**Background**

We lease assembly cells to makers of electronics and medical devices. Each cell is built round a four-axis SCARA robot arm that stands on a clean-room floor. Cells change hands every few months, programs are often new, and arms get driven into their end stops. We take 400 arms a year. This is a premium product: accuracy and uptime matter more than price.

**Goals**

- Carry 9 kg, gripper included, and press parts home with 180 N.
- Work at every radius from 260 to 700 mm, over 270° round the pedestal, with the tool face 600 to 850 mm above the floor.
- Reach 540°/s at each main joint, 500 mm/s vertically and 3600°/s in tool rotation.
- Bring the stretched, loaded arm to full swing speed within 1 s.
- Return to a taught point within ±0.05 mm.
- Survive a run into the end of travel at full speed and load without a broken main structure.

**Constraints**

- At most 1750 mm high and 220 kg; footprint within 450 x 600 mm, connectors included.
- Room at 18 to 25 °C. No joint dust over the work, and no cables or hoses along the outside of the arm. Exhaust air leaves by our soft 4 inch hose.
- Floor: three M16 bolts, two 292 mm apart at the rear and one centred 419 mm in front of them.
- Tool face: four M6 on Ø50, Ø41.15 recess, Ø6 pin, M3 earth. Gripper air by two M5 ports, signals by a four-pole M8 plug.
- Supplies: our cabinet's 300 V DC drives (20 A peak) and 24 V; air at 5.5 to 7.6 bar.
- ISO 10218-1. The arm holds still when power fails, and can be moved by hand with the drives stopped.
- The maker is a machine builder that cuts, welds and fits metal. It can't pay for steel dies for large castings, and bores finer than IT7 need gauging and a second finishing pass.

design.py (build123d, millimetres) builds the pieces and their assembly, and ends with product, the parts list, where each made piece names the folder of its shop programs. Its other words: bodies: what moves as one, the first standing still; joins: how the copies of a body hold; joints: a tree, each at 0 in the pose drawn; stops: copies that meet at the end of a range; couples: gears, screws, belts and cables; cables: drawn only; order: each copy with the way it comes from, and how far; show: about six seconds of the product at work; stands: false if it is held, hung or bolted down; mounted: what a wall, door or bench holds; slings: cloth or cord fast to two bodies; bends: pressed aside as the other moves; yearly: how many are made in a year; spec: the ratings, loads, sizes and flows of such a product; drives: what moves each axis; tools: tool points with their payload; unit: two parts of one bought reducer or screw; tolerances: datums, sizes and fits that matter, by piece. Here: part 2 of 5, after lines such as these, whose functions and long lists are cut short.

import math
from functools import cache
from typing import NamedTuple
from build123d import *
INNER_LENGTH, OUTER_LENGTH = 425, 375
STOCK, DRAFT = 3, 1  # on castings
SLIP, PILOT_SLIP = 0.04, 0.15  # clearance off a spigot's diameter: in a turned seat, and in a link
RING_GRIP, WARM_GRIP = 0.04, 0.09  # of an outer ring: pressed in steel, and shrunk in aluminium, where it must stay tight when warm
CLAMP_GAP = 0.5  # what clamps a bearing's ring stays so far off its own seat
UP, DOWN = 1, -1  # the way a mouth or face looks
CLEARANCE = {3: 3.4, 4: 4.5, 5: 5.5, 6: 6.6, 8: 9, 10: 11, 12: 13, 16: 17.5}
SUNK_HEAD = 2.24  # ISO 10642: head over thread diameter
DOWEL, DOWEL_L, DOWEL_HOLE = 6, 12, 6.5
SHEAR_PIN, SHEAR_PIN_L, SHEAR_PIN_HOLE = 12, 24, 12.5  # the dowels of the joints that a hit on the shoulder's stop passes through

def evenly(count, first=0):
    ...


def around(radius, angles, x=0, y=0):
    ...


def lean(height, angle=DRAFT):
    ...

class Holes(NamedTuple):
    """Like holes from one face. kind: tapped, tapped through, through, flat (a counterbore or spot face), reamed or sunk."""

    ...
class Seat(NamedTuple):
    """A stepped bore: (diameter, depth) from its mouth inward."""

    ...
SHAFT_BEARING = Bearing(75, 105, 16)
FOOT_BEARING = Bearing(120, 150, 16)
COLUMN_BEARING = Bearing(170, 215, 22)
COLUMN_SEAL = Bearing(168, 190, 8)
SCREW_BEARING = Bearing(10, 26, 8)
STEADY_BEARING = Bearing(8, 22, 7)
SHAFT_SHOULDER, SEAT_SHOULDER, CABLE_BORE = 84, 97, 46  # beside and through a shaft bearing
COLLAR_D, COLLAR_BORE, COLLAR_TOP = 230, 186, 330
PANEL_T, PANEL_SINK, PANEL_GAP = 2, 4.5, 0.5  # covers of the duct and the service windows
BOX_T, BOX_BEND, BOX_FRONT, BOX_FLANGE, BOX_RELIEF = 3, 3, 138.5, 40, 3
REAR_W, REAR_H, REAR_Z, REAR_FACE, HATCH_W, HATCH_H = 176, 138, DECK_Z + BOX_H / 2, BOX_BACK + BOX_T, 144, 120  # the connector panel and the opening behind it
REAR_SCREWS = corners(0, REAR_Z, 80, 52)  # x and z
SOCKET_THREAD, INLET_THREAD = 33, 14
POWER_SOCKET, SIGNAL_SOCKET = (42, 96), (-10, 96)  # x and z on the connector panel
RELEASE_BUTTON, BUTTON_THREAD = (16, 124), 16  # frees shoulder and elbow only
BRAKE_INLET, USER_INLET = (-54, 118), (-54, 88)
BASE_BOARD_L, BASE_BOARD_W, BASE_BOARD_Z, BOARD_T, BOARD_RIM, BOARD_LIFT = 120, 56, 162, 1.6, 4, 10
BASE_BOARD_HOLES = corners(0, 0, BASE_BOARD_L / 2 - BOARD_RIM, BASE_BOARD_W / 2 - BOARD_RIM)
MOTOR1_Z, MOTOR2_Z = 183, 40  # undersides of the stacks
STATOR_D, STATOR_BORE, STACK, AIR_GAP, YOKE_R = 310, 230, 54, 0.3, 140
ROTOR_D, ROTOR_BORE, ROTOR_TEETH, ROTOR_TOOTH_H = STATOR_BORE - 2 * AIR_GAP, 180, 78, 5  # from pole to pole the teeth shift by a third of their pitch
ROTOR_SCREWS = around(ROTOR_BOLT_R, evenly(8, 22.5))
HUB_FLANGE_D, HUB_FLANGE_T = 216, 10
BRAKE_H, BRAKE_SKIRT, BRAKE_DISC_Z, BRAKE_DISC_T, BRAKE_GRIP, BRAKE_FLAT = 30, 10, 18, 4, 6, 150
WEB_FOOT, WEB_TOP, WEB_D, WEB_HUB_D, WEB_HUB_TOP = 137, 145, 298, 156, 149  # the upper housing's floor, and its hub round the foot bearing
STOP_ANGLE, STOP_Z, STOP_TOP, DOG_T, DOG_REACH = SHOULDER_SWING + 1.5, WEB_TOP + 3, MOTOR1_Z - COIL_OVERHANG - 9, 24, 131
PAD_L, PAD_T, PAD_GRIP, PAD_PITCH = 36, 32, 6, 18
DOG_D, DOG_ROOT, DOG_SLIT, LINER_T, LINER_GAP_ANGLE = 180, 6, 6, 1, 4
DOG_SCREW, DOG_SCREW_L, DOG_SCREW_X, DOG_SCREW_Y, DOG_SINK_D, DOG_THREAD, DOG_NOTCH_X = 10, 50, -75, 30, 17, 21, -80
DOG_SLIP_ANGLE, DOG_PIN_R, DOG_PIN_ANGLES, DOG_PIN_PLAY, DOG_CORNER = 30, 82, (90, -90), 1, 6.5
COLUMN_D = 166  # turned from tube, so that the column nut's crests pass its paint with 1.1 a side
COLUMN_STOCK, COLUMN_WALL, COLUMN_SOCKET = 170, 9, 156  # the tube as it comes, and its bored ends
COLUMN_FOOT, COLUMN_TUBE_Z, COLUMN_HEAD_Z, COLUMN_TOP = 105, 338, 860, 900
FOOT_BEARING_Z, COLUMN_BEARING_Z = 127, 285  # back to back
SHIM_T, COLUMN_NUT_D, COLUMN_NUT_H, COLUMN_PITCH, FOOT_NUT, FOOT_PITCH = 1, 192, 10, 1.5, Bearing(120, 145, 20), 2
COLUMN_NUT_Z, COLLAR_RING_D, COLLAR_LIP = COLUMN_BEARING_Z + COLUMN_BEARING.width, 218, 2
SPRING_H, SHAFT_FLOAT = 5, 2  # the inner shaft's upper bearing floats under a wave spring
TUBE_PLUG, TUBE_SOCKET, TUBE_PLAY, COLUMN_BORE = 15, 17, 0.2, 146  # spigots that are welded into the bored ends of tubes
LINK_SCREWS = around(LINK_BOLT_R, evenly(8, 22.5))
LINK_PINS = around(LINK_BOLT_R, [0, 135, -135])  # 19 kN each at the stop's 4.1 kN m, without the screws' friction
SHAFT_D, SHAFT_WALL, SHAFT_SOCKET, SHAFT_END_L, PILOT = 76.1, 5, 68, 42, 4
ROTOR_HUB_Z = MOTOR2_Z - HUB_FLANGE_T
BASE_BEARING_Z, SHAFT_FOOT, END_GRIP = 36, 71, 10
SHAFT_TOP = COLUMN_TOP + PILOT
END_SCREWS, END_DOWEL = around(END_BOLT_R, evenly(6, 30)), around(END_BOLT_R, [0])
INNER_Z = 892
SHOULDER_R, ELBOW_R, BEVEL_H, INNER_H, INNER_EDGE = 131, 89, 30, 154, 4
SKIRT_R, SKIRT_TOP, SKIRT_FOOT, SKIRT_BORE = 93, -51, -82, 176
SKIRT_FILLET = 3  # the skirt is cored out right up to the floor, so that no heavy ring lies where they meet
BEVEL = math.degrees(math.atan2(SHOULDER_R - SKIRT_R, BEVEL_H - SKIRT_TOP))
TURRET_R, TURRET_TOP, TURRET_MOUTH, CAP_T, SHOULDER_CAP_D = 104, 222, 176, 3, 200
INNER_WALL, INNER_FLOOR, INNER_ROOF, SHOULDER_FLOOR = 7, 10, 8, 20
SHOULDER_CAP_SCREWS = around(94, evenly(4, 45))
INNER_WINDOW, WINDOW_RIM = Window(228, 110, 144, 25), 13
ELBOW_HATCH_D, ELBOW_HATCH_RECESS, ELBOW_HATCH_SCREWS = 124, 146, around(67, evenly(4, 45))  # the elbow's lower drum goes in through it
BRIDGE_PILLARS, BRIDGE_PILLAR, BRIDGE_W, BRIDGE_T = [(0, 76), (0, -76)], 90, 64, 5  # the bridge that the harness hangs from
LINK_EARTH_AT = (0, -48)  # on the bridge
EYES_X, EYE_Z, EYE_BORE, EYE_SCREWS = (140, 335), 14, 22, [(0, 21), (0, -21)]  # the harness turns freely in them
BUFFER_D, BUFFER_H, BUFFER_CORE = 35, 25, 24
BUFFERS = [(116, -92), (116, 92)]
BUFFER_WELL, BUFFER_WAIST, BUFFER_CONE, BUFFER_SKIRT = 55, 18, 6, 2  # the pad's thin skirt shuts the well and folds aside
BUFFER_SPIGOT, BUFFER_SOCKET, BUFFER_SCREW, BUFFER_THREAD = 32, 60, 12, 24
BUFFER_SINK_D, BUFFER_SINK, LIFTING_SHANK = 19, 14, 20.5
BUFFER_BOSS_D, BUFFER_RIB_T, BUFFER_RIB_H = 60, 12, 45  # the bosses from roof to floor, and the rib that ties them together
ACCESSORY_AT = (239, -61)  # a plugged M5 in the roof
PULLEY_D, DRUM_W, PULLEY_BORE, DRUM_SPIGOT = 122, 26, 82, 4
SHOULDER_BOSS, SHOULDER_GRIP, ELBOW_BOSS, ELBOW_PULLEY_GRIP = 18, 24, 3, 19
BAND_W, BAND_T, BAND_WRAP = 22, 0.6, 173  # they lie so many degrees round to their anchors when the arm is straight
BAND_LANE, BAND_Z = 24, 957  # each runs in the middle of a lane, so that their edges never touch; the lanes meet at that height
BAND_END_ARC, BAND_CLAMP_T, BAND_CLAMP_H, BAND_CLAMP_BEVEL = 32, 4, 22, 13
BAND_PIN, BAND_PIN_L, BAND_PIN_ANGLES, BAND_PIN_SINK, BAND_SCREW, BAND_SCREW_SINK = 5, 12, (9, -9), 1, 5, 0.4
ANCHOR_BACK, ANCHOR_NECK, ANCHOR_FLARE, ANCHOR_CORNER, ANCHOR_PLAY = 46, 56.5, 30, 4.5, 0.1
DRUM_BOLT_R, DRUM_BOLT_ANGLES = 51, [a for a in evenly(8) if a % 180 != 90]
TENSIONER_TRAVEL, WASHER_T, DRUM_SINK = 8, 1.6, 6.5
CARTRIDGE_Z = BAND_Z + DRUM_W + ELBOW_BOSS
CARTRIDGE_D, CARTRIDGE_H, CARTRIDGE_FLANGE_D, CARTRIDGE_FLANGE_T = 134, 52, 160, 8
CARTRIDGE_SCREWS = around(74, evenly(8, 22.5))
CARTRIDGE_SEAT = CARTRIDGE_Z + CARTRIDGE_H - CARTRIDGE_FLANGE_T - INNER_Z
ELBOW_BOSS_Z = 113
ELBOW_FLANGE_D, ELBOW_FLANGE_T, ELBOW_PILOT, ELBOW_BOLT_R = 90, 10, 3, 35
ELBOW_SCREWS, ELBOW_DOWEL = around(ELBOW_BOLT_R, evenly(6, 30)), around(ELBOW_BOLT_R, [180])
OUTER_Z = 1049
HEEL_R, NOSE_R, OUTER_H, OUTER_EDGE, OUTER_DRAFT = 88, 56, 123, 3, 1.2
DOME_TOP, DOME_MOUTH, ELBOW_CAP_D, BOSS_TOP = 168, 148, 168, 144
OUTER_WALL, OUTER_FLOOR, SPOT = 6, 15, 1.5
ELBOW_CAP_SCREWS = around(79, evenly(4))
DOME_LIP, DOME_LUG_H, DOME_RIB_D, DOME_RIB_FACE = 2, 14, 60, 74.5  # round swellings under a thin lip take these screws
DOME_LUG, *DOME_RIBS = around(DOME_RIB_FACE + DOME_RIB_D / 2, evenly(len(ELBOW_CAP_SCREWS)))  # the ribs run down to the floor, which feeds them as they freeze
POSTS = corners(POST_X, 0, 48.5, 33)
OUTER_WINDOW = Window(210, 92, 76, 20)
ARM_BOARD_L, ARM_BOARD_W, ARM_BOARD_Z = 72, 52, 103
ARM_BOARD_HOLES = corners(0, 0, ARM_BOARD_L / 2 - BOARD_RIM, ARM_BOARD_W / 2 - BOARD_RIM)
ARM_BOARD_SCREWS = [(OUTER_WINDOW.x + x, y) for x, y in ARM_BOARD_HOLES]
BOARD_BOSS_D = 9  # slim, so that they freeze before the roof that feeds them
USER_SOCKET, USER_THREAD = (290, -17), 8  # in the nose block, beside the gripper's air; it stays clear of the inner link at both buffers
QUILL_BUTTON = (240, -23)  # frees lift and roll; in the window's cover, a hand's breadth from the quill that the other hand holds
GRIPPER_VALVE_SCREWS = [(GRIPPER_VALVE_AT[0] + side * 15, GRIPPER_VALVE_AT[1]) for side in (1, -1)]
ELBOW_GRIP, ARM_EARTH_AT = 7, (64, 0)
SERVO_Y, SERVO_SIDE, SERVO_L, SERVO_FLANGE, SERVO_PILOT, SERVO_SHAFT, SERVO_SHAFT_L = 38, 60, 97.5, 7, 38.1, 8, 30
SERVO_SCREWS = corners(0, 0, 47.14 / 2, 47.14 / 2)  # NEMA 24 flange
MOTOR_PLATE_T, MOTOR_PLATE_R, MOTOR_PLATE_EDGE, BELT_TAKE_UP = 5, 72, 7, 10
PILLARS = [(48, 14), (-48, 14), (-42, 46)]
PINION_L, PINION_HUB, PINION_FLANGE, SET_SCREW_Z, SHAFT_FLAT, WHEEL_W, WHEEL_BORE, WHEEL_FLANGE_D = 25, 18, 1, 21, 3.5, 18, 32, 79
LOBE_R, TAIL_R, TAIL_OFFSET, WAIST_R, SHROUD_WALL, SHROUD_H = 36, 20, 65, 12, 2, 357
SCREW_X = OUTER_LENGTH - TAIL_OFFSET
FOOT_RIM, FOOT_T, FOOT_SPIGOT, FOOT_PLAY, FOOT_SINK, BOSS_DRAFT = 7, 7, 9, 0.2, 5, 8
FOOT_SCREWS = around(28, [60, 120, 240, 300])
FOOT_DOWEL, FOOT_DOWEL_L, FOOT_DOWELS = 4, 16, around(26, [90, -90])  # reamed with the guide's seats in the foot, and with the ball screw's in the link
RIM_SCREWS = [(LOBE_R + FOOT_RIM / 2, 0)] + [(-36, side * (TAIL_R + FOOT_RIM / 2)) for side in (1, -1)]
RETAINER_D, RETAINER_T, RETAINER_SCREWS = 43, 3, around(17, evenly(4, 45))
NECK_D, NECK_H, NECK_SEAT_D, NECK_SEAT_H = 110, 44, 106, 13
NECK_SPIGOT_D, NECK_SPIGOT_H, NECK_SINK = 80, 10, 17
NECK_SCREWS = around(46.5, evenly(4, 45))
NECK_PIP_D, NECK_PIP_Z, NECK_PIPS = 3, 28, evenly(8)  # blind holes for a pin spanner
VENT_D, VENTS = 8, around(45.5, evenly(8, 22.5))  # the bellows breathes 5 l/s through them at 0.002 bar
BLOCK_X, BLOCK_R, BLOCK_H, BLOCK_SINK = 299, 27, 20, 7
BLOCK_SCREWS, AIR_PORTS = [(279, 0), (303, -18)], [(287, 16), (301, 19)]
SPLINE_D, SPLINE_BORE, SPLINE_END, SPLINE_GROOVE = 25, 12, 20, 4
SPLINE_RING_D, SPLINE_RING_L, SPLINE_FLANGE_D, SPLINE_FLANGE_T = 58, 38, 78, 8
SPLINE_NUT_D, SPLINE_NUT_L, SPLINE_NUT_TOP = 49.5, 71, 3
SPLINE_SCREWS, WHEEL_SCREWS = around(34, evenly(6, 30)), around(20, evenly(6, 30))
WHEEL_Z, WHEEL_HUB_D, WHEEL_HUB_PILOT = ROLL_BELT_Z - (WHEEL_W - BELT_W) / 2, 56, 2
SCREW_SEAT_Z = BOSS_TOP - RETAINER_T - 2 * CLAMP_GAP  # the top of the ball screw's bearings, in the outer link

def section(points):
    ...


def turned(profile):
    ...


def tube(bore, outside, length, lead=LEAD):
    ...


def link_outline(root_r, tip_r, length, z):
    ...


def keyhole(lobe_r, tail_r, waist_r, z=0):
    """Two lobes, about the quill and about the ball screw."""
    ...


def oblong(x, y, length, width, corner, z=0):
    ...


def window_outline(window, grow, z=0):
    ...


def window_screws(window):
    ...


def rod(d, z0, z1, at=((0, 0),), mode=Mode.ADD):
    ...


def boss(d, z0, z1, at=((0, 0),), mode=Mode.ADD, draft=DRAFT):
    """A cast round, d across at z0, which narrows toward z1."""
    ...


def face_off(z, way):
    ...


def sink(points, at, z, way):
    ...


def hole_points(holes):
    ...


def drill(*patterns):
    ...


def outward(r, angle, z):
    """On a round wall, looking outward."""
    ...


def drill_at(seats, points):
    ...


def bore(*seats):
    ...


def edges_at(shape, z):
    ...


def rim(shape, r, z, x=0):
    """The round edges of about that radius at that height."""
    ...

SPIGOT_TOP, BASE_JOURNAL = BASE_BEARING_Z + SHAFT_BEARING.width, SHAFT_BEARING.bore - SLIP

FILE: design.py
def make_connector_panel():  # comes off with the sockets and the base board, and opens the box
    with BuildPart() as part:
        extrude(oblong(0, REAR_Z, REAR_W, REAR_H, 6), BOX_T)
        for d, at in ((SOCKET_THREAD + 0.5, [POWER_SOCKET, SIGNAL_SOCKET]), (INLET_THREAD + 0.5, [BRAKE_INLET, USER_INLET]), (CLEARANCE[4], REAR_SCREWS),
                      (BUTTON_THREAD + 0.3, [RELEASE_BUTTON]), (4.2, [(x, BASE_BOARD_Z + z) for x, z in BASE_BOARD_HOLES])):
            rod(d, 0, BOX_T, at, Mode.SUBTRACT)
    return part.part


def board(length, width, holes):
    with BuildPart() as part:
        extrude(oblong(0, 0, length, width, 2), BOARD_T)
        rod(3.2, 0, BOARD_T, holes, Mode.SUBTRACT)
    return part.part


def make_base_board():  # 5 V for the encoders, the brakes' own rail and the driver of their valve, the fan and the thermostats
    return board(BASE_BOARD_L, BASE_BOARD_W, BASE_BOARD_HOLES)


def make_arm_board():  # encoders and brakes of the two servos, their release button, the gripper's valve and its signals
    return board(ARM_BOARD_L, ARM_BOARD_W, ARM_BOARD_HOLES)


# ================================================================ column and inner shaft
def lathe_piece(profile, *patterns):
    with BuildPart() as part:
        revolve(turned(profile), Axis.Z)
        drill(*patterns)
    return part.part


def socketed(bore, socket, outside, length):
    """The section of a tube whose ends are bored for spigots."""
    return [(socket / 2, 0), (outside / 2, 0, 0), (outside / 2, length, 0), (socket / 2, length), (socket / 2, length - TUBE_SOCKET), (bore / 2, length - TUBE_SOCKET, 0),
            (bore / 2, TUBE_SOCKET, 0), (socket / 2, TUBE_SOCKET)]


COLUMN_PLUG_R = (COLUMN_SOCKET - TUBE_PLAY) / 2
ROTOR_SEAT_R = (ROTOR_BORE - SLIP) / 2
HUB_FOOT, HUB_ROTOR, HUB_BEARING, HUB_NUT, HUB_SEAM = (z - COLUMN_FOOT for z in (FOOT_BEARING_Z, MOTOR1_Z, COLUMN_BEARING_Z, COLUMN_NUT_Z, COLUMN_TUBE_Z))
HUB_FLANGE, HUB_NECK_R, HUB_THREAD_END = HUB_ROTOR - HUB_FLANGE_T, 64, HUB_NUT + COLUMN_NUT_H + 1.5
HUB_LAND = COLLAR_TOP - COLUMN_FOOT  # the top of the seal's land; a cone above it leads the lip on
COLUMN_HUB = [  # both journals are h5, so that no force passes through the balls; nuts clamp the rings
    (SEAT_SHOULDER / 2, 0), (FOOT_BEARING.bore / 2, 0, 1.5), (FOOT_BEARING.bore / 2, HUB_FOOT + FOOT_BEARING.width), (HUB_NECK_R, HUB_FOOT + FOOT_BEARING.width), (HUB_NECK_R, HUB_FLANGE),
    (HUB_FLANGE_D / 2, HUB_FLANGE), (HUB_FLANGE_D / 2, HUB_ROTOR), (ROTOR_SEAT_R, HUB_ROTOR), (ROTOR_SEAT_R, HUB_BEARING - SHIM_T),
    (COLUMN_BEARING.bore / 2, HUB_BEARING - SHIM_T), (COLUMN_BEARING.bore / 2, HUB_THREAD_END - 1), (COLUMN_SEAL.bore / 2, HUB_THREAD_END), (COLUMN_SEAL.bore / 2, HUB_LAND),
    (COLUMN_D / 2, HUB_LAND + 3), (COLUMN_D / 2, HUB_SEAM), (COLUMN_PLUG_R, HUB_SEAM), (COLUMN_PLUG_R, HUB_SEAM + TUBE_PLUG, 1), (COLUMN_BORE / 2, HUB_SEAM + TUBE_PLUG),
    (COLUMN_BORE / 2, HUB_ROTOR + 5), (SEAT_SHOULDER / 2, HUB_ROTOR + 5)]
FOOT_THREAD = (FOOT_BEARING.bore, FOOT_PITCH, 0, HUB_FOOT + 1)  # diameter, pitch, from, to
COLUMN_THREAD = (COLUMN_BEARING.bore, COLUMN_PITCH, HUB_THREAD_END - 1, HUB_NUT - 1)
DOG_PINS = around(DOG_PIN_R, DOG_PIN_ANGLES)
COLUMN_HUB_HOLES = [Holes("tapped through", ROTOR_SCREWS, HUB_ROTOR, UP, 6, HUB_FLANGE_T), Holes("reamed", DOG_PINS, HUB_FLANGE, DOWN, SHEAR_PIN, SHEAR_PIN_HOLE)]


def make_column_hub():
    return lathe_piece(COLUMN_HUB, *COLUMN_HUB_HOLES)


COLUMN_NUT = [(COLUMN_BEARING.bore / 2, 0, 1), (COLUMN_NUT_D / 2 - 4, 0), (COLUMN_NUT_D / 2, 2), (COLUMN_NUT_D / 2, COLUMN_NUT_H), (COLUMN_BEARING.bore / 2, COLUMN_NUT_H, 1)]
COLUMN_NUT_HOLES = [Holes("flat", around((COLUMN_BEARING.bore + COLUMN_NUT_D) / 4, evenly(4)), COLUMN_NUT_H, UP, 5, 6)]  # for a face spanner


def make_column_nut():
    return lathe_piece(COLUMN_NUT, *COLUMN_NUT_HOLES)


DOG_H, PAD_H = COLUMN_FOOT + HUB_FLANGE - STOP_Z, STOP_TOP - STOP_Z
DOG_RELIEF_D, DOG_RELIEF = WEB_HUB_D + 2 * (STOP_Z - WEB_TOP), WEB_HUB_TOP - WEB_TOP
PAD_AT = (DOG_REACH - PAD_L / 2, PAD_H / 2)  # radius and height
PAD_SCREWS = [(side * PAD_PITCH / 2, 0) for side in (1, -1)]
DOG_BORE, DOG_RECESS_Z, LINER_W = 2 * (HUB_NECK_R + LINER_T), DOG_H - SHEAR_PIN_L / 2 - DOG_PIN_PLAY, DOG_H - DOG_RELIEF
DOG_BORES = [Seat((0, 0), 0, DOWN, [(DOG_RELIEF_D, DOG_RELIEF), (DOG_BORE, DOG_H / 2)]), Seat((0, 0), DOG_H, UP, [(DOG_BORE, DOG_H / 2)])]
DOG_SIDE, DOG_SCREW_AT = Rot(-90, 0, 0), (DOG_SCREW_X, LINER_W / 2 - DOG_H)  # its cross holes are placed as seen from the side of the screw's head
DOG_SCREW_HOLES = [
    Holes("flat", [DOG_SCREW_AT], DOG_BORE / 2, UP, DOG_SINK_D, DOG_BORE / 2 - DOG_SCREW_Y),
    Holes("through", [DOG_SCREW_AT], DOG_SCREW_Y, UP, CLEARANCE[DOG_SCREW], DOG_SCREW_Y - DOG_SLIT / 2),
    Holes("tapped", [DOG_SCREW_AT], -DOG_SLIT / 2, UP, DOG_SCREW, DOG_THREAD),
]
DOG_PAD_HOLES = Holes("tapped through", [(PAD_AT[0] + x, -PAD_AT[1]) for x, _ in PAD_SCREWS], DOG_T / 2, UP, 5, DOG_T)
DOG_FIXTURE_HOLES = Holes("through", [(DOG_D / 2, 0), (-DOG_PIN_R, 0)], DOG_H, UP, CLEARANCE[5], DOG_H)  # they hold it on the mill; the slit takes the second away


def dog_seats(holes):
    return [DOG_SIDE * Pos(x, y, holes.z) for x, y in holes.at]


def dog_outline():
    """The collar and its arm; a notch opens the side of the screw's counterbore."""
    with BuildSketch() as outline:
        Circle(DOG_D / 2)
        Rectangle(DOG_REACH, DOG_T, align=(Align.MIN, Align.CENTER))
        fillet([v for v in outline.vertices() if 0 < v.X < DOG_D / 2], DOG_ROOT)
        with Locations((DOG_NOTCH_X, DOG_SCREW_Y + SPOT)):
            RectangleRounded(DOG_T, DOG_T, 1, align=(Align.MAX, Align.MIN), mode=Mode.SUBTRACT)
    return outline.sketch


def dog_recess(angle):
    """The room in which a pin of the hub travels as the dog slips; it opens outward."""
    half = DOG_SLIP_ANGLE + math.degrees(math.asin(SHEAR_PIN / 2 / DOG_PIN_R))
    with BuildSketch() as outline:
        Polygon((0, 0), *around(DOG_D, [angle - half, angle + half]), align=None)
        Circle(DOG_D / 2 + DOG_CORNER + 1, mode=Mode.INTERSECT)
        Circle(DOG_PIN_R - SHEAR_PIN / 2 - DOG_PIN_PLAY, mode=Mode.SUBTRACT)
        fillet(outline.vertices(), DOG_CORNER)
    return outline.sketch


def make_stop_dog():  # it lies under the hub's flange, clears the floor's hub, and its arm ducks under the windings
    with BuildPart() as part:
        extrude(dog_outline(), DOG_H)
        bore(*DOG_BORES)
        drill(DOG_FIXTURE_HOLES)
        with Locations((HUB_FLANGE_D / 2, 0, PAD_H)):
            Box(PAD_L, DOG_T, DOG_H, align=(Align.MIN, Align.CENTER, Align.MIN), mode=Mode.SUBTRACT)
        for angle in DOG_PIN_ANGLES:
            extrude(Pos(0, 0, DOG_RECESS_Z) * dog_recess(angle), DOG_H, dir=(0, 0, UP), mode=Mode.SUBTRACT)
        Box(DOG_D, DOG_SLIT, DOG_H, align=(Align.MAX, Align.CENTER, Align.MIN), mode=Mode.SUBTRACT)
        for holes in (*DOG_SCREW_HOLES, DOG_PAD_HOLES):
            drill_at(dog_seats(holes), hole_points(holes))
    return part.part


def make_dog_liner():  # fitted dry
    with BuildPart() as part:
        revolve(turned(tube(2 * HUB_NECK_R, DOG_BORE, LINER_W, 0)), Axis.Z, 360 - LINER_GAP_ANGLE)
    return part.part


COLUMN_TUBE_L = COLUMN_HEAD_Z - COLUMN_TUBE_Z
COLUMN_TUBE = socketed(COLUMN_STOCK - 2 * COLUMN_WALL, COLUMN_SOCKET, COLUMN_D, COLUMN_TUBE_L)


def make_column_tube():
    return lathe_piece(COLUMN_TUBE)

HEAD_L, HEAD_PILOT_D = COLUMN_TOP - COLUMN_HEAD_Z, 168
HEAD_BORE, HEAD_LEDGE = SHAFT_BEARING.outside + SLIP, HEAD_L - SHAFT_BEARING.width - SHAFT_FLOAT
COLUMN_HEAD = [
    (COLUMN_BORE / 2, -TUBE_PLUG), (COLUMN_PLUG_R, -TUBE_PLUG, 1), (COLUMN_PLUG_R, 0), ((HEAD_PILOT_D - PILOT_SLIP) / 2, 0), ((HEAD_PILOT_D - PILOT_SLIP) / 2, HEAD_L, 1),
    (HEAD_BORE / 2, HEAD_L), (HEAD_BORE / 2, HEAD_LEDGE), (SEAT_SHOULDER / 2, HEAD_LEDGE), (SEAT_SHOULDER / 2, 12), (COLUMN_BORE / 2, 12)]
COLUMN_HEAD_HOLES = [Holes("tapped", LINK_SCREWS, HEAD_L, UP, 8, 13), Holes("reamed", LINK_PINS, HEAD_L, UP, SHEAR_PIN, SHEAR_PIN_HOLE)]


def make_column_head():
    return lathe_piece(COLUMN_HEAD, *COLUMN_HEAD_HOLES)


ROTOR_HUB_H, ROTOR_HUB_SEAT, ROTOR_HUB_SHAFT = HUB_FLANGE_T + STACK + BRAKE_GRIP, SPIGOT_TOP - ROTOR_HUB_Z, SHAFT_FOOT - ROTOR_HUB_Z
ROTOR_HUB = [
    ((SHAFT_BEARING.outside - RING_GRIP) / 2, 0), (HUB_FLANGE_D / 2, 0), (HUB_FLANGE_D / 2, HUB_FLANGE_T), (ROTOR_SEAT_R, HUB_FLANGE_T), (ROTOR_SEAT_R, ROTOR_HUB_H, 1),
    (82, ROTOR_HUB_H), (82, ROTOR_HUB_SHAFT + PILOT), ((SHAFT_BEARING.bore + SLIP) / 2, ROTOR_HUB_SHAFT + PILOT), ((SHAFT_BEARING.bore + SLIP) / 2, ROTOR_HUB_SHAFT),
    (CABLE_BORE / 2, ROTOR_HUB_SHAFT), (CABLE_BORE / 2, ROTOR_HUB_SHAFT - END_GRIP), (SEAT_SHOULDER / 2, ROTOR_HUB_SHAFT - END_GRIP),
    (SEAT_SHOULDER / 2, ROTOR_HUB_SEAT), ((SHAFT_BEARING.outside - RING_GRIP) / 2, ROTOR_HUB_SEAT)]
ROTOR_HUB_HOLES = [
    Holes("tapped through", ROTOR_SCREWS, 0, DOWN, 6, HUB_FLANGE_T),
    Holes("through", END_SCREWS, ROTOR_HUB_SHAFT, UP, CLEARANCE[6], END_GRIP),
    Holes("reamed", END_DOWEL, ROTOR_HUB_SHAFT, UP, DOWEL, DOWEL_HOLE),
]


def make_rotor_hub():
    return lathe_piece(ROTOR_HUB, *ROTOR_HUB_HOLES)


SHAFT_PLUG_R = (SHAFT_SOCKET - TUBE_PLAY) / 2
JOURNAL_L = SHAFT_BEARING.width + PILOT
SHAFT_END = [
    (CABLE_BORE / 2, 0), (SHAFT_BEARING.bore / 2, 0), (SHAFT_BEARING.bore / 2, JOURNAL_L), (SHAFT_SHOULDER / 2, JOURNAL_L), (SHAFT_SHOULDER / 2, SHAFT_END_L),
    (SHAFT_PLUG_R, SHAFT_END_L), (SHAFT_PLUG_R, SHAFT_END_L + TUBE_PLUG, 1), (CABLE_BORE / 2, SHAFT_END_L + TUBE_PLUG, 2)]
END_HOLES = [Holes("tapped", END_SCREWS, 0, DOWN, 6, 13), Holes("reamed", END_DOWEL, 0, DOWN, DOWEL, DOWEL_HOLE)]


def make_shaft_end():
    return lathe_piece(SHAFT_END, *END_HOLES)


SHAFT_TUBE_L = SHAFT_TOP - SHAFT_FOOT - 2 * SHAFT_END_L
SHAFT_TUBE = socketed(SHAFT_D - 2 * SHAFT_WALL, SHAFT_SOCKET, SHAFT_D, SHAFT_TUBE_L)


def make_shaft_tube():
    return lathe_piece(SHAFT_TUBE)


# ================================================================ inner link and elbow
INNER_PARTING, INNER_CEILING, INNER_SOCKET = BEVEL_H, INNER_H - INNER_ROOF, COLUMN_TOP - INNER_Z
LINK_GRIP, SOCKET_DEPTH = 10, 6
BUFFER_DEPTH = BUFFER_WELL + BUFFER_SOCKET
ELBOW_AT, LINK_EYE_SCREWS = (INNER_LENGTH, 0), [(x, y) for x in EYES_X for _, y in EYE_SCREWS]
SPOT_Z = INNER_SOCKET + LINK_GRIP  # of the spot faces on the shoulder's floor
INNER_SEATS = [
    Seat((0, 0), INNER_SOCKET - SOCKET_DEPTH, DOWN, [(HEAD_PILOT_D, SOCKET_DEPTH), (SHAFT_BEARING.outside + 1, SOCKET_DEPTH + SPRING_H),
                                                     (SEAT_SHOULDER, SHOULDER_FLOOR - INNER_SOCKET + SOCKET_DEPTH + 1)]),
    Seat((0, 0), TURRET_TOP, UP, [(SHOULDER_CAP_D + 2 * PANEL_GAP, CAP_T)]),
    Seat(ELBOW_AT, INNER_H, UP, [(CARTRIDGE_FLANGE_D + 2, INNER_H - CARTRIDGE_SEAT), (CARTRIDGE_D, INNER_H - ELBOW_BOSS_Z + 1)]),
    Seat(ELBOW_AT, 0, DOWN, [(ELBOW_HATCH_RECESS, PANEL_SINK), (ELBOW_HATCH_D, INNER_FLOOR + 1)]),
    *[Seat(at, INNER_H, UP, [(BUFFER_D + 1, BUFFER_WELL), (BUFFER_SPIGOT, BUFFER_DEPTH)]) for at in BUFFERS],
]
INNER_HOLES = [
    Holes("through", LINK_SCREWS, INNER_SOCKET, DOWN, CLEARANCE[8], SHOULDER_FLOOR - INNER_SOCKET),
    Holes("reamed", LINK_PINS, INNER_SOCKET, DOWN, SHEAR_PIN, SHEAR_PIN_HOLE),
    Holes("tapped through", window_screws(INNER_WINDOW) + [(INNER_LENGTH + x, y) for x, y in ELBOW_HATCH_SCREWS], PANEL_SINK, DOWN, 4, INNER_FLOOR - PANEL_SINK),
    Holes("flat", LINK_EYE_SCREWS, 0, DOWN, 9, PANEL_SINK),
    Holes("through", LINK_EYE_SCREWS, PANEL_SINK, DOWN, CLEARANCE[4], INNER_FLOOR - PANEL_SINK),
    Holes("flat", LINK_SCREWS, SHOULDER_FLOOR, UP, 16, SHOULDER_FLOOR - SPOT_Z),
    Holes("flat", BRIDGE_PILLARS, SHOULDER_FLOOR, UP, 16, SHOULDER_FLOOR - SPOT_Z),
    Holes("tapped through", BRIDGE_PILLARS, SPOT_Z, UP, 6, LINK_GRIP),
    Holes("tapped through", SHOULDER_CAP_SCREWS, TURRET_TOP - CAP_T, UP, 3, 8),
    Holes("tapped", [(INNER_LENGTH + x, y) for x, y in CARTRIDGE_SCREWS], CARTRIDGE_SEAT, UP, 6, 14),
    Holes("flat", BUFFERS, 0, DOWN, BUFFER_SINK_D, BUFFER_SINK),
    Holes("through", BUFFERS, BUFFER_SINK, DOWN, CLEARANCE[BUFFER_SCREW], INNER_H - BUFFER_DEPTH - BUFFER_SINK),
    Holes("tapped through", [ACCESSORY_AT], INNER_H, UP, 5, INNER_ROOF),
]


@cache
def inner_link_skin():
    waist = link_outline(SHOULDER_R, ELBOW_R, INNER_LENGTH, BEVEL_H)
    with BuildPart() as part:
        extrude(waist, INNER_H - BEVEL_H, taper=DRAFT)
        fillet(edges_at(part, INNER_H), INNER_EDGE)
        extrude(waist, -BEVEL_H, taper=BEVEL)
        boss(2 * (SHOULDER_R - lean(BEVEL_H, BEVEL)), 0, SKIRT_TOP, draft=BEVEL)
        boss(2 * SKIRT_R, SKIRT_TOP, SKIRT_FOOT - STOCK)
        boss(2 * (TURRET_R + lean(TURRET_TOP - INNER_H)), INNER_H, TURRET_TOP + STOCK)
        fillet(rim(part, TURRET_R + 1, INNER_H), 12)
    return part.part


@cache
def inner_link_room():
    """What the core keeps free, out to the openings."""
    waist = link_outline(SHOULDER_R - INNER_WALL, ELBOW_R - INNER_WALL, INNER_LENGTH, BEVEL_H + 2)
    lip, under = TURRET_TOP - CAP_T - 8, INNER_SOCKET - SOCKET_DEPTH
    with BuildPart() as room:
        extrude(waist, INNER_CEILING - BEVEL_H - 2, taper=DRAFT)
        extrude(waist, INNER_FLOOR - BEVEL_H - 2, taper=BEVEL)
        fillet(edges_at(room, INNER_CEILING) + edges_at(room, INNER_FLOOR), 4)
        boss(2 * SKIRT_R + 12, 0, SHOULDER_FLOOR, mode=Mode.SUBTRACT, draft=30)
        boss(2 * ELBOW_R + 2, INNER_H, ELBOW_BOSS_Z, [ELBOW_AT], Mode.SUBTRACT, 3)
        boss(BUFFER_BOSS_D, INNER_H, 0, BUFFERS, Mode.SUBTRACT, 3)
        extrude(oblong(BUFFERS[1][0], 0, BUFFER_RIB_T, 2 * BUFFERS[1][1], 1.5, INNER_CEILING), -BUFFER_RIB_H, taper=DRAFT, mode=Mode.SUBTRACT)
        boss(2 * (TURRET_R + 1 - INNER_WALL + 2), INNER_CEILING, lip)
        boss(TURRET_MOUTH, lip, TURRET_TOP + STOCK)
        boss(CARTRIDGE_D - 2 * STOCK, ELBOW_BOSS_Z, INNER_H, [ELBOW_AT])
        extrude(window_outline(INNER_WINDOW, 0, INNER_FLOOR), -INNER_FLOOR, taper=DRAFT)
        boss(ELBOW_HATCH_D - 2 * STOCK, INNER_FLOOR, 0, [ELBOW_AT])
        skirt_r = SKIRT_BORE / 2
        root_r = skirt_r + lean(under - SKIRT_TOP - 2, BEVEL)
        revolve(section([(0, SKIRT_FOOT - STOCK), (skirt_r - 0.3, SKIRT_FOOT - STOCK), (skirt_r + 0.3, SKIRT_TOP + 2), (root_r, under),
                         (SEAT_SHOULDER / 2 - STOCK, under), (SEAT_SHOULDER / 2 - STOCK + 0.4, SHOULDER_FLOOR), (0, SHOULDER_FLOOR)]), Axis.Z)
        fillet(rim(room, root_r, under), SKIRT_FILLET)
    return room.part


def make_inner_link():
    with BuildPart() as part:
        add(inner_link_skin())
        add(inner_link_room(), mode=Mode.SUBTRACT)
        face_off(SKIRT_FOOT, DOWN)
        face_off(TURRET_TOP, UP)
        extrude(window_outline(INNER_WINDOW, WINDOW_RIM), PANEL_SINK, mode=Mode.SUBTRACT)
        bore(*INNER_SEATS)
        drill(*INNER_HOLES)
    return part.part


def window_cover(window, sockets=()):
    with BuildPart() as part:
        extrude(window_outline(window._replace(x=0), WINDOW_RIM - PANEL_GAP), PANEL_T)
        rod(CLEARANCE[4], 0, PANEL_T, window_screws(window._replace(x=0)), Mode.SUBTRACT)
        for (x, y), thread in sockets:
            rod(thread + 0.3, 0, PANEL_T, [(x - window.x, y)], Mode.SUBTRACT)
    return part.part


def make_inner_link_cover():
    return window_cover(INNER_WINDOW)


def make_elbow_hatch():
    with BuildPart() as part:
        rod(ELBOW_HATCH_RECESS - 2 * PANEL_GAP, 0, PANEL_T)
        rod(CLEARANCE[4], 0, PANEL_T, ELBOW_HATCH_SCREWS, Mode.SUBTRACT)
    return part.part


SHOULDER_CAP_HOLES = Holes("sunk", SHOULDER_CAP_SCREWS, CAP_T, UP, 3, CAP_T)


def make_shoulder_cap():
    with BuildPart() as part:
        rod(SHOULDER_CAP_D, 0, CAP_T)
        drill(SHOULDER_CAP_HOLES)
    return part.part


BRIDGE_Z = SPOT_Z + BRIDGE_PILLAR
BRIDGE_HOLES = Holes("tapped through", [LINK_EARTH_AT], BRIDGE_T, UP, 5, BRIDGE_T)


def bridge_outline():
    with BuildSketch() as outline:
        SlotOverall(TURRET_MOUTH - 4, BRIDGE_W, rotation=90)
        Circle(CABLE_BORE / 2, mode=Mode.SUBTRACT)
        with Locations(*BRIDGE_PILLARS):
            Circle(CLEARANCE[6] / 2, mode=Mode.SUBTRACT)
    return outline.sketch


def make_harness_bridge():  # holds the harness on the axis, clear of the turning pulley
    with BuildPart() as part:
        extrude(bridge_outline(), BRIDGE_T)
        drill(BRIDGE_HOLES)
    return part.part


def pulley_profile(boss_h, high, grip):
    """Its boss clamps a bearing's inner ring."""
    pilot_r, floor, web = (SHAFT_BEARING.bore + SLIP) / 2, PILOT + CLAMP_GAP, PILOT + grip
    return [(pilot_r, 0), (SHAFT_SHOULDER / 2, 0), (SHAFT_SHOULDER / 2, boss_h), (PULLEY_D / 2, boss_h), (PULLEY_D / 2, high, 0.3), (PULLEY_BORE / 2, high),
            (PULLEY_BORE / 2, web), (CABLE_BORE / 2, web, 1), (CABLE_BORE / 2, floor), (pilot_r, floor)]


def pulley_holes(grip):
    return [Holes("through", END_SCREWS, PILOT + CLAMP_GAP, DOWN, CLEARANCE[6], grip), Holes("reamed", END_DOWEL, PILOT + CLAMP_GAP, DOWN, DOWEL, DOWEL_HOLE)]


# At each end of the link a pulley carries one band, and a drum that is screwed onto it carries the other; the elbow's pair hangs upside down.
SHOULDER_PULLEY_H, ELBOW_PULLEY_H = BAND_Z - COLUMN_TOP, ELBOW_BOSS + DRUM_W
SHOULDER_PULLEY = pulley_profile(SHOULDER_BOSS, SHOULDER_PULLEY_H, SHOULDER_GRIP)
BAND_PULLEY = pulley_profile(ELBOW_BOSS, ELBOW_PULLEY_H, ELBOW_PULLEY_GRIP)
DRUM_BORE, DRUM_SPIGOT_R = PULLEY_BORE - 8, (PULLEY_BORE - PILOT_SLIP) / 2
BAND_DRUM = [(DRUM_BORE / 2, -DRUM_SPIGOT), (DRUM_SPIGOT_R, -DRUM_SPIGOT), (DRUM_SPIGOT_R, 0), (PULLEY_D / 2, 0, 0.3), (PULLEY_D / 2, DRUM_W), (DRUM_BORE / 2, DRUM_W)]
DRUM_BOLTS, DRUM_DOWEL = around(DRUM_BOLT_R, DRUM_BOLT_ANGLES), around(DRUM_BOLT_R, [22.5])
SHOULDER_PULLEY_HOLES = [*pulley_holes(SHOULDER_GRIP), Holes("tapped", DRUM_BOLTS, SHOULDER_PULLEY_H, UP, 8, 20)]
BAND_PULLEY_HOLES = [*pulley_holes(ELBOW_PULLEY_GRIP), Holes("tapped", DRUM_BOLTS, ELBOW_PULLEY_H, UP, 6, 13), Holes("reamed", DRUM_DOWEL, ELBOW_PULLEY_H, UP, DOWEL, DOWEL_HOLE)]
ELBOW_DRUM_HOLES = [
    Holes("flat", DRUM_BOLTS, DRUM_W, UP, 11, DRUM_SINK),
    Holes("through", DRUM_BOLTS, DRUM_W - DRUM_SINK, UP, CLEARANCE[6], DRUM_W - DRUM_SINK),
    Holes("reamed", DRUM_DOWEL, 0, DOWN, DOWEL, DOWEL_HOLE),
]
SPANNER_HOLES, SLOT_CUTTER = Holes("through", around(DRUM_BOLT_R, evenly(2, 22.5)), DRUM_W, UP, 8, DRUM_W), 8


class Pocket(NamedTuple):
    """The dovetail for a band's anchor: its angle on the drum, and the face that it opens to."""

    angle: float
    z: float
    way: int


SHOULDER_POCKET, TENSIONER_POCKET = Pocket(90 + BAND_WRAP, SHOULDER_PULLEY_H, UP), Pocket(-90 - BAND_WRAP, 0, DOWN)
ELBOW_POCKET, DRUM_POCKET = Pocket(90 - BAND_WRAP, ELBOW_PULLEY_H, UP), Pocket(BAND_WRAP - 90, 0, DOWN)


def dovetail(play):
    """It lies along x, and runs out past the drum."""
    half = PULLEY_D / 2 * math.sin(math.radians(BAND_END_ARC / 2))
    flank = [(ANCHOR_BACK, half + lean(ANCHOR_NECK - ANCHOR_BACK, ANCHOR_FLARE)), (ANCHOR_NECK, half), (PULLEY_D / 2 + 7, half)]
    with BuildSketch() as outline:
        Polygon(*[(x, -y) for x, y in flank], *flank[::-1], align=None)
        fillet([v for v in outline.vertices() if round(v.X, 1) != ANCHOR_NECK], ANCHOR_CORNER)
        fillet([v for v in outline.vertices() if round(v.X, 1) == ANCHOR_NECK], 5.5)
        if play:
            offset(amount=play)
    return outline.sketch


def pocket_mouth(pocket, z=0):
    return Pos(0, 0, z) * Rot(0, 0, pocket.angle) * dovetail(ANCHOR_PLAY)


def drum_piece(profile, pocket, *patterns):
    with BuildPart() as part:
        revolve(turned(profile), Axis.Z)
        drill(*patterns)
        extrude(pocket_mouth(pocket, pocket.z), BAND_LANE, dir=(0, 0, -pocket.way), mode=Mode.SUBTRACT)
    return part.part


def make_shoulder_pulley():
    return drum_piece(SHOULDER_PULLEY, SHOULDER_POCKET, *SHOULDER_PULLEY_HOLES)


def make_band_pulley():
    return drum_piece(BAND_PULLEY, ELBOW_POCKET, *BAND_PULLEY_HOLES)


def make_elbow_drum():  # the lower band's drum
    return drum_piece(BAND_DRUM, DRUM_POCKET, *ELBOW_DRUM_HOLES)


def make_band_tensioner():  # the upper band's drum: turned on the shoulder pulley with 140 N m against the brake; its six M8 then hold 690 N m, against 265
    with BuildPart() as part:
        add(drum_piece(BAND_DRUM, TENSIONER_POCKET, SPANNER_HOLES))
        with BuildSketch() as slots, Locations(*[Rot(0, 0, angle) * Pos(DRUM_BOLT_R, 0) for angle in DRUM_BOLT_ANGLES]):
            RectangleRounded(CLEARANCE[8], CLEARANCE[8] + TENSIONER_TRAVEL, SLOT_CUTTER / 2)
        extrude(slots.sketch, DRUM_W, mode=Mode.SUBTRACT)
    return part.part


ANCHOR_H, CLAMP_R = BAND_LANE - 2 * ANCHOR_PLAY, PULLEY_D / 2 + BAND_T
CLAMP_OUT = CLAMP_R + BAND_CLAMP_T
ANCHOR_PIN, ANCHOR_THREAD = Holes("reamed", [(0, 0)], 0, UP, BAND_PIN, 9), Holes("tapped", [(0, 0)], 0, UP, BAND_SCREW, 9.5)
CLAMP_PIN, BAND_CLAMP_SINK = Holes("through", [(0, 0)], 0, UP, BAND_PIN, BAND_CLAMP_T), SUNK_HEAD * BAND_SCREW + 2 * BAND_SCREW_SINK


def pin_seats(r, z=0):
    return [outward(r, angle, z) * Rot(0, 0, 90) for angle in BAND_PIN_ANGLES]


def band_anchor_outline():
    with BuildSketch() as outline:
        add(dovetail(0))
        Circle(PULLEY_D / 2, mode=Mode.INTERSECT)
    return outline.sketch


def make_band_anchor():  # its outer face is a part of the drum's round
    with BuildPart() as part:
        extrude(band_anchor_outline(), ANCHOR_H)
        drill_at(pin_seats(PULLEY_D / 2, ANCHOR_H / 2), hole_points(ANCHOR_PIN))
        drill_at([outward(PULLEY_D / 2, 0, ANCHOR_H / 2)], hole_points(ANCHOR_THREAD))
    return part.part


def band_clamp_outline():
    with BuildSketch() as outline:
        Circle(CLAMP_OUT)
        Circle(CLAMP_R, mode=Mode.SUBTRACT)
        Polygon((0, 0), *around(PULLEY_D, [-BAND_END_ARC / 2, BAND_END_ARC / 2]), align=None, mode=Mode.INTERSECT)
        with Locations(*[Rot(0, 0, side * (BAND_END_ARC / 2 + BAND_CLAMP_BEVEL)) * Pos(CLAMP_R, 0) for side in (1, -1)]):
            Rectangle(PULLEY_D, PULLEY_D, align=(Align.MIN, Align.CENTER), mode=Mode.SUBTRACT)
    return outline.sketch


def make_band_clamp():  # keeps the plies flat on their pins
    with BuildPart() as part:
        extrude(band_clamp_outline(), BAND_CLAMP_H)
        mouth, shank = BAND_CLAMP_SINK / 2, CLEARANCE[BAND_SCREW] / 2
        drill_at([outward(CLAMP_OUT, 0, BAND_CLAMP_H / 2)], [(mouth, 0), (shank, mouth - shank), (shank, BAND_CLAMP_T + 1)])
        drill_at(pin_seats(CLAMP_OUT, BAND_CLAMP_H / 2), hole_points(CLAMP_PIN))
    return part.part


CARTRIDGE_UNDER, CARTRIDGE_BORE = CARTRIDGE_H - CARTRIDGE_FLANGE_T, SHAFT_BEARING.outside - RING_GRIP
ELBOW_CARTRIDGE = [
    (CARTRIDGE_BORE / 2, 0), ((CARTRIDGE_D - PILOT_SLIP) / 2, 0, 1), ((CARTRIDGE_D - PILOT_SLIP) / 2, CARTRIDGE_UNDER), (CARTRIDGE_FLANGE_D / 2, CARTRIDGE_UNDER),
    (CARTRIDGE_FLANGE_D / 2, CARTRIDGE_H), (CARTRIDGE_BORE / 2, CARTRIDGE_H), (CARTRIDGE_BORE / 2, CARTRIDGE_H - SHAFT_BEARING.width),
    (SEAT_SHOULDER / 2, CARTRIDGE_H - SHAFT_BEARING.width), (SEAT_SHOULDER / 2, SHAFT_BEARING.width), (CARTRIDGE_BORE / 2, SHAFT_BEARING.width)]
CARTRIDGE_HOLES = [Holes("through", CARTRIDGE_SCREWS, CARTRIDGE_H, UP, CLEARANCE[6], CARTRIDGE_FLANGE_T)]


def make_elbow_cartridge():
    return lathe_piece(ELBOW_CARTRIDGE, *CARTRIDGE_HOLES)


ELBOW_SPACER = tube(SHAFT_BEARING.bore + 0.2, SHAFT_SHOULDER, CARTRIDGE_H - 2 * SHAFT_BEARING.width)  # sets the preload


def make_elbow_spacer():
    return lathe_piece(ELBOW_SPACER)


ELBOW_SHAFT_Z = CARTRIDGE_Z - PILOT
ELBOW_SHAFT_L = OUTER_Z + ELBOW_PILOT - ELBOW_SHAFT_Z
ELBOW_SHAFT = [
    (CABLE_BORE / 2, 0), (SHAFT_BEARING.bore / 2, 0), (SHAFT_BEARING.bore / 2, PILOT + CARTRIDGE_H), (SHAFT_SHOULDER / 2, PILOT + CARTRIDGE_H),
    (SHAFT_SHOULDER / 2, ELBOW_SHAFT_L - ELBOW_FLANGE_T), ((ELBOW_FLANGE_D - PILOT_SLIP) / 2, ELBOW_SHAFT_L - ELBOW_FLANGE_T), ((ELBOW_FLANGE_D - PILOT_SLIP) / 2, ELBOW_SHAFT_L),
    (CABLE_BORE / 2, ELBOW_SHAFT_L, 1)]
ELBOW_SHAFT_HOLES = [*END_HOLES, Holes("tapped", ELBOW_SCREWS, ELBOW_SHAFT_L, UP, 6, 11), Holes("reamed", ELBOW_DOWEL, ELBOW_SHAFT_L, UP, DOWEL, DOWEL_HOLE)]


def make_elbow_shaft():
    return lathe_piece(ELBOW_SHAFT, *ELBOW_SHAFT_HOLES)


BUFFER_STEM = [(BUFFER_CORE / 2, BUFFER_CONE - BUFFER_WELL), (BUFFER_WAIST / 2, 0), (BUFFER_CORE / 2, BUFFER_CONE)]  # tapered, so that it bends over its whole length; heights from the roof
BUFFER_PIN = [(0, -BUFFER_DEPTH), ((BUFFER_SPIGOT - SLIP) / 2, -BUFFER_DEPTH, 1), ((BUFFER_SPIGOT - SLIP) / 2, -BUFFER_WELL), *BUFFER_STEM, (BUFFER_CORE / 2, BUFFER_H), (0, BUFFER_H)]
BUFFER_HOLES = [Holes("tapped", [(0, 0)], z, way, BUFFER_SCREW, BUFFER_THREAD) for z, way in ((-BUFFER_DEPTH, DOWN), (BUFFER_H, UP))]


def make_buffer_core():
    return lathe_piece(BUFFER_PIN, *BUFFER_HOLES)


def make_buffer_pad():
    skirt_r = BUFFER_D / 2 - BUFFER_SKIRT
    with BuildPart() as part:
        revolve(turned(tube(BUFFER_CORE, BUFFER_D, BUFFER_H + SPOT, 1)), Axis.Z)
        sink([(skirt_r, 0), (skirt_r, SPOT + BUFFER_CONE / 2), (BUFFER_CORE / 2, SPOT + BUFFER_CONE / 2 + 1)], [(0, 0)], 0, DOWN)
    return part.part


# ================================================================ outer link
OUTER_CEILING, NOSE_AT, SCREW_AT = OUTER_H - OUTER_WALL, (OUTER_LENGTH, 0), (SCREW_X, 0)
PILLAR_HOLES = PILLARS + [(x, -y) for x, y in PILLARS]
POST_BOSS_Z, RETAINER_SINK = 106, BOSS_TOP - SCREW_SEAT_Z + CLAMP_GAP


def on_nose(points):
    return [(OUTER_LENGTH + x, y) for x, y in points]


OUTER_SEATS = [
    Seat((0, 0), 0, DOWN, [(ELBOW_FLANGE_D, ELBOW_PILOT), (CABLE_BORE, OUTER_FLOOR + 1)]),
    Seat(NOSE_AT, 0, DOWN, [(NECK_SPIGOT_D, OUTER_FLOOR + 1)]),
    Seat(SCREW_AT, 0, DOWN, [(STEADY_BEARING.outside, OUTER_FLOOR + 1)]),  # the steady bearing floats in it
    Seat(SCREW_AT, BOSS_TOP, UP, [(RETAINER_D + 1, RETAINER_SINK), (SCREW_BEARING.outside, BOSS_TOP - SCREW_SEAT_Z + 2 * SCREW_BEARING.width),
                                  (STEADY_BEARING.outside + 1, BOSS_TOP - OUTER_CEILING + 1)]),
    Seat(NOSE_AT, BOSS_TOP, UP, [(SPLINE_D + 9, BOSS_TOP - OUTER_CEILING + 1)]),
]

OUTER_HOLES = [
    Holes("through", ELBOW_SCREWS, ELBOW_PILOT, DOWN, CLEARANCE[6], ELBOW_GRIP),
    Holes("reamed", ELBOW_DOWEL, ELBOW_PILOT, DOWN, DOWEL, DOWEL_HOLE),
    Holes("tapped through", PILLAR_HOLES + [ARM_EARTH_AT], 0, DOWN, 5, OUTER_FLOOR - SPOT),
    Holes("tapped through", window_screws(OUTER_WINDOW), PANEL_SINK, DOWN, 4, OUTER_FLOOR - PANEL_SINK),
    Holes("tapped", on_nose(NECK_SCREWS), 0, DOWN, 5, 9.5),
    Holes("tapped through", BLOCK_SCREWS, 0, DOWN, 4, OUTER_FLOOR),
    Holes("through", AIR_PORTS + [USER_SOCKET], 0, DOWN, 11, OUTER_FLOOR),
    Holes("through", on_nose(VENTS), 0, DOWN, VENT_D, OUTER_FLOOR + 1),
    Holes("flat", GRIPPER_VALVE_SCREWS, 0, DOWN, 9, PANEL_SINK),
    Holes("through", GRIPPER_VALVE_SCREWS, PANEL_SINK, DOWN, CLEARANCE[4], OUTER_FLOOR - PANEL_SINK),
    Holes("flat", ARM_BOARD_SCREWS, ARM_BOARD_Z - SPOT, DOWN, 12, SPOT),
    Holes("tapped", ARM_BOARD_SCREWS, ARM_BOARD_Z, DOWN, 3, 8),
    Holes("flat", ELBOW_SCREWS, OUTER_FLOOR, UP, 13, OUTER_FLOOR - ELBOW_PILOT - ELBOW_GRIP),
    Holes("flat", PILLAR_HOLES, OUTER_FLOOR, UP, 13, SPOT),
    Holes("flat", [ARM_EARTH_AT], OUTER_FLOOR, UP, 17, SPOT),
    Holes("tapped", ELBOW_CAP_SCREWS, DOME_TOP, UP, 3, 8),
    Holes("flat", POSTS, OUTER_H, UP, 17, SPOT),
    Holes("tapped through", POSTS, OUTER_H - SPOT, UP, 8, OUTER_H - SPOT - POST_BOSS_Z),
    Holes("tapped", on_nose(FOOT_SCREWS), BOSS_TOP, UP, 4, 11),
    Holes("reamed", on_nose(FOOT_DOWELS), BOSS_TOP, UP, FOOT_DOWEL, FOOT_DOWEL_L / 2 + 0.5),
    Holes("tapped", on_nose(RIM_SCREWS), BOSS_TOP, UP, 3, 8),
    Holes("tapped", [(SCREW_X + x, y) for x, y in RETAINER_SCREWS], BOSS_TOP - RETAINER_SINK, UP, 3, 8),
]


@cache
def outer_link_skin():
    with BuildPart() as part:
        extrude(link_outline(HEEL_R - 0.3, NOSE_R, OUTER_LENGTH, -STOCK), OUTER_H + STOCK, taper=OUTER_DRAFT)
        fillet(edges_at(part, OUTER_H), OUTER_EDGE)
        spread_out = FOOT_RIM + lean(BOSS_TOP - OUTER_H, BOSS_DRAFT)
        extrude(Pos(OUTER_LENGTH, 0) * keyhole(LOBE_R + spread_out, TAIL_R + spread_out, WAIST_R - FOOT_RIM, OUTER_H), BOSS_TOP + STOCK - OUTER_H, taper=BOSS_DRAFT)
        fillet([e for e in edges_at(part, OUTER_H) if e.bounding_box().min.X > OUTER_LENGTH / 2 and (e @ 0.5).X < OUTER_LENGTH + LOBE_R + spread_out + 1], 4)
        boss(2 * HEEL_R, -STOCK, DOME_TOP + STOCK, draft=OUTER_DRAFT)
    return part.part


@cache
def outer_link_room():
    """What the core keeps free, out to the openings."""
    inset, lip = OUTER_WALL + lean(OUTER_FLOOR + STOCK, OUTER_DRAFT), DOME_TOP - DOME_LIP
    with BuildPart() as room:
        extrude(link_outline(HEEL_R - inset - 1, NOSE_R - inset, OUTER_LENGTH, OUTER_FLOOR), OUTER_CEILING - OUTER_FLOOR, taper=OUTER_DRAFT)
        fillet(edges_at(room, OUTER_CEILING) + edges_at(room, OUTER_FLOOR), 3)
        boss(26, OUTER_H, POST_BOSS_Z, POSTS, Mode.SUBTRACT, 12)
        boss(BOARD_BOSS_D, OUTER_H, ARM_BOARD_Z - SPOT, ARM_BOARD_SCREWS, Mode.SUBTRACT)
        dome_r, mouth_r = HEEL_R - OUTER_WALL - 4, DOME_MOUTH / 2
        revolve(section([(0, OUTER_CEILING - 5), (dome_r, OUTER_CEILING - 5), (dome_r - 0.7, lip - 4), (mouth_r + 0.3, lip), (mouth_r, DOME_TOP + STOCK), (0, DOME_TOP + STOCK)]), Axis.Z)
        rod(DOME_RIB_D, DOME_TOP - DOME_LUG_H, lip, [DOME_LUG], Mode.SUBTRACT)
        rod(DOME_RIB_D, 0, lip, DOME_RIBS, Mode.SUBTRACT)
        extrude(window_outline(OUTER_WINDOW, 0, OUTER_FLOOR), -OUTER_FLOOR - STOCK, taper=DRAFT)
        boss(NECK_SPIGOT_D - 2 * STOCK, OUTER_FLOOR, -STOCK, [NOSE_AT])
    return room.part


def make_outer_link():
    with BuildPart() as part:
        add(outer_link_skin())
        add(outer_link_room(), mode=Mode.SUBTRACT)
        face_off(0, DOWN)
        face_off(DOME_TOP, UP)
        rod(4 * NOSE_R, BOSS_TOP, DOME_TOP, [NOSE_AT], Mode.SUBTRACT)
        extrude(window_outline(OUTER_WINDOW, WINDOW_RIM), PANEL_SINK, mode=Mode.SUBTRACT)
        bore(*OUTER_SEATS)
        drill(*OUTER_HOLES)
    return part.part


def make_outer_link_cover():
    return window_cover(OUTER_WINDOW, [(QUILL_BUTTON, BUTTON_THREAD)])


ELBOW_CAP_HOLES = Holes("sunk", ELBOW_CAP_SCREWS, CAP_T, UP, 3, CAP_T)


def make_elbow_cap():
    with BuildPart() as part:
        rod(ELBOW_CAP_D, 0, CAP_T)
        drill(ELBOW_CAP_HOLES)
    return part.part


MOTOR_PLATE_HOLES = Holes("tapped through", [(x, SERVO_Y + y) for x, y in SERVO_SCREWS], MOTOR_PLATE_T, UP, 5, MOTOR_PLATE_T)


def motor_plate_outline():
    with BuildSketch() as outline:
        Circle(MOTOR_PLATE_R)
        with Locations((0, MOTOR_PLATE_EDGE)):
            Rectangle(2 * 62, MOTOR_PLATE_R, align=(Align.CENTER, Align.MIN), mode=Mode.INTERSECT)
        fillet(outline.vertices().filter_by(lambda v: v.Y < 2 * MOTOR_PLATE_EDGE), 3)
        with Locations((0, SERVO_Y)):
            Circle(SERVO_PILOT / 2 + 0.2, mode=Mode.SUBTRACT)
        with Locations(*PILLARS):
            SlotCenterToCenter(BELT_TAKE_UP, CLEARANCE[5], mode=Mode.SUBTRACT)
    return outline.sketch


def make_motor_plate():  # slides in its slots to tighten the belt
    with BuildPart() as part:
        extrude(motor_plate_outline(), MOTOR_PLATE_T)
        drill(MOTOR_PLATE_HOLES)
    return part.part


# ================================================================ nose and quill
NECK_TOP = NECK_H + NECK_SPIGOT_H
NECK = [(SPLINE_RING_D / 2, 0), (NECK_SEAT_D / 2, 0, 1), (NECK_SEAT_D / 2, NECK_SEAT_H), (NECK_D / 2, NECK_SEAT_H), (NECK_D / 2, NECK_H),
        ((NECK_SPIGOT_D - SLIP) / 2, NECK_H), ((NECK_SPIGOT_D - SLIP) / 2, NECK_TOP), (SPLINE_RING_D / 2, NECK_TOP)]
NECK_HOLES = [
    Holes("flat", NECK_SCREWS, 0, DOWN, 9.5, NECK_SINK),
    Holes("through", NECK_SCREWS, NECK_SINK, DOWN, CLEARANCE[5], NECK_H - NECK_SINK),
    Holes("tapped", SPLINE_SCREWS, 0, DOWN, 4, 10),
    Holes("through", VENTS, 0, DOWN, VENT_D, NECK_H),
]
NECK_PIP = Holes("flat", [(0, 0)], 0, UP, NECK_PIP_D, 2)
NECK_PIP_SEATS = [outward(NECK_D / 2, angle, NECK_PIP_Z) for angle in NECK_PIPS]


def make_neck():
    with BuildPart() as part:
        revolve(turned(NECK), Axis.Z)
        drill(*NECK_HOLES)
        drill_at(NECK_PIP_SEATS, hole_points(NECK_PIP))
    return part.part


WHEEL_HUB_Z = SPLINE_NUT_TOP - WHEEL_HUB_PILOT
WHEEL_HUB_H = WHEEL_Z - WHEEL_HUB_Z
WHEEL_HUB = [
    ((SPLINE_NUT_D + SLIP) / 2, 0), (WHEEL_HUB_D / 2, 0), (WHEEL_HUB_D / 2, WHEEL_HUB_H), ((WHEEL_BORE - SLIP) / 2, WHEEL_HUB_H), ((WHEEL_BORE - SLIP) / 2, WHEEL_HUB_H + 3),
    (SPLINE_D / 2 + 1, WHEEL_HUB_H + 3), (SPLINE_D / 2 + 1, WHEEL_HUB_PILOT), ((SPLINE_NUT_D + SLIP) / 2, WHEEL_HUB_PILOT)]
WHEEL_HUB_HOLES = [Holes("through", WHEEL_SCREWS, WHEEL_HUB_PILOT, DOWN, CLEARANCE[4], WHEEL_HUB_H - WHEEL_HUB_PILOT)]


def make_wheel_hub():
    return lathe_piece(WHEEL_HUB, *WHEEL_HUB_HOLES)


def block_outline():
    with BuildSketch() as outline:
        Circle(BLOCK_R)
        with Locations((OUTER_LENGTH - BLOCK_X, 0)):
            Circle(NECK_D / 2 + PANEL_GAP, mode=Mode.SUBTRACT)
        fillet(outline.vertices().filter_by(lambda v: abs(v.Y) > 1), 2)
    return outline.sketch


BLOCK_HOLES = [
    Holes("flat", [(x - BLOCK_X, y) for x, y in BLOCK_SCREWS], 0, DOWN, 8, BLOCK_SINK),
    Holes("through", [(x - BLOCK_X, y) for x, y in BLOCK_SCREWS], BLOCK_H, UP, CLEARANCE[4], BLOCK_H - BLOCK_SINK),
    Holes("tapped through", [(x - BLOCK_X, y) for x, y in AIR_PORTS], BLOCK_H, UP, 5, BLOCK_H),
    Holes("flat", [(SCREW_X - BLOCK_X, 0)], BLOCK_H, UP, 15, 3),
    Holes("tapped through", [(USER_SOCKET[0] - BLOCK_X, USER_SOCKET[1])], BLOCK_H, UP, USER_THREAD, BLOCK_H),  # M8 x 1
]


def make_nose_block():  # shuts in the screw's lower bearing, and has the gripper's socket and the two M5 outlets of its air
    with BuildPart() as part:
        extrude(block_outline(), BLOCK_H)
        drill(*BLOCK_HOLES)
    return part.part


RETAINER_HOLES, RETAINER_BORE = Holes("sunk", RETAINER_SCREWS, RETAINER_T, UP, 3, RETAINER_T), 21.5
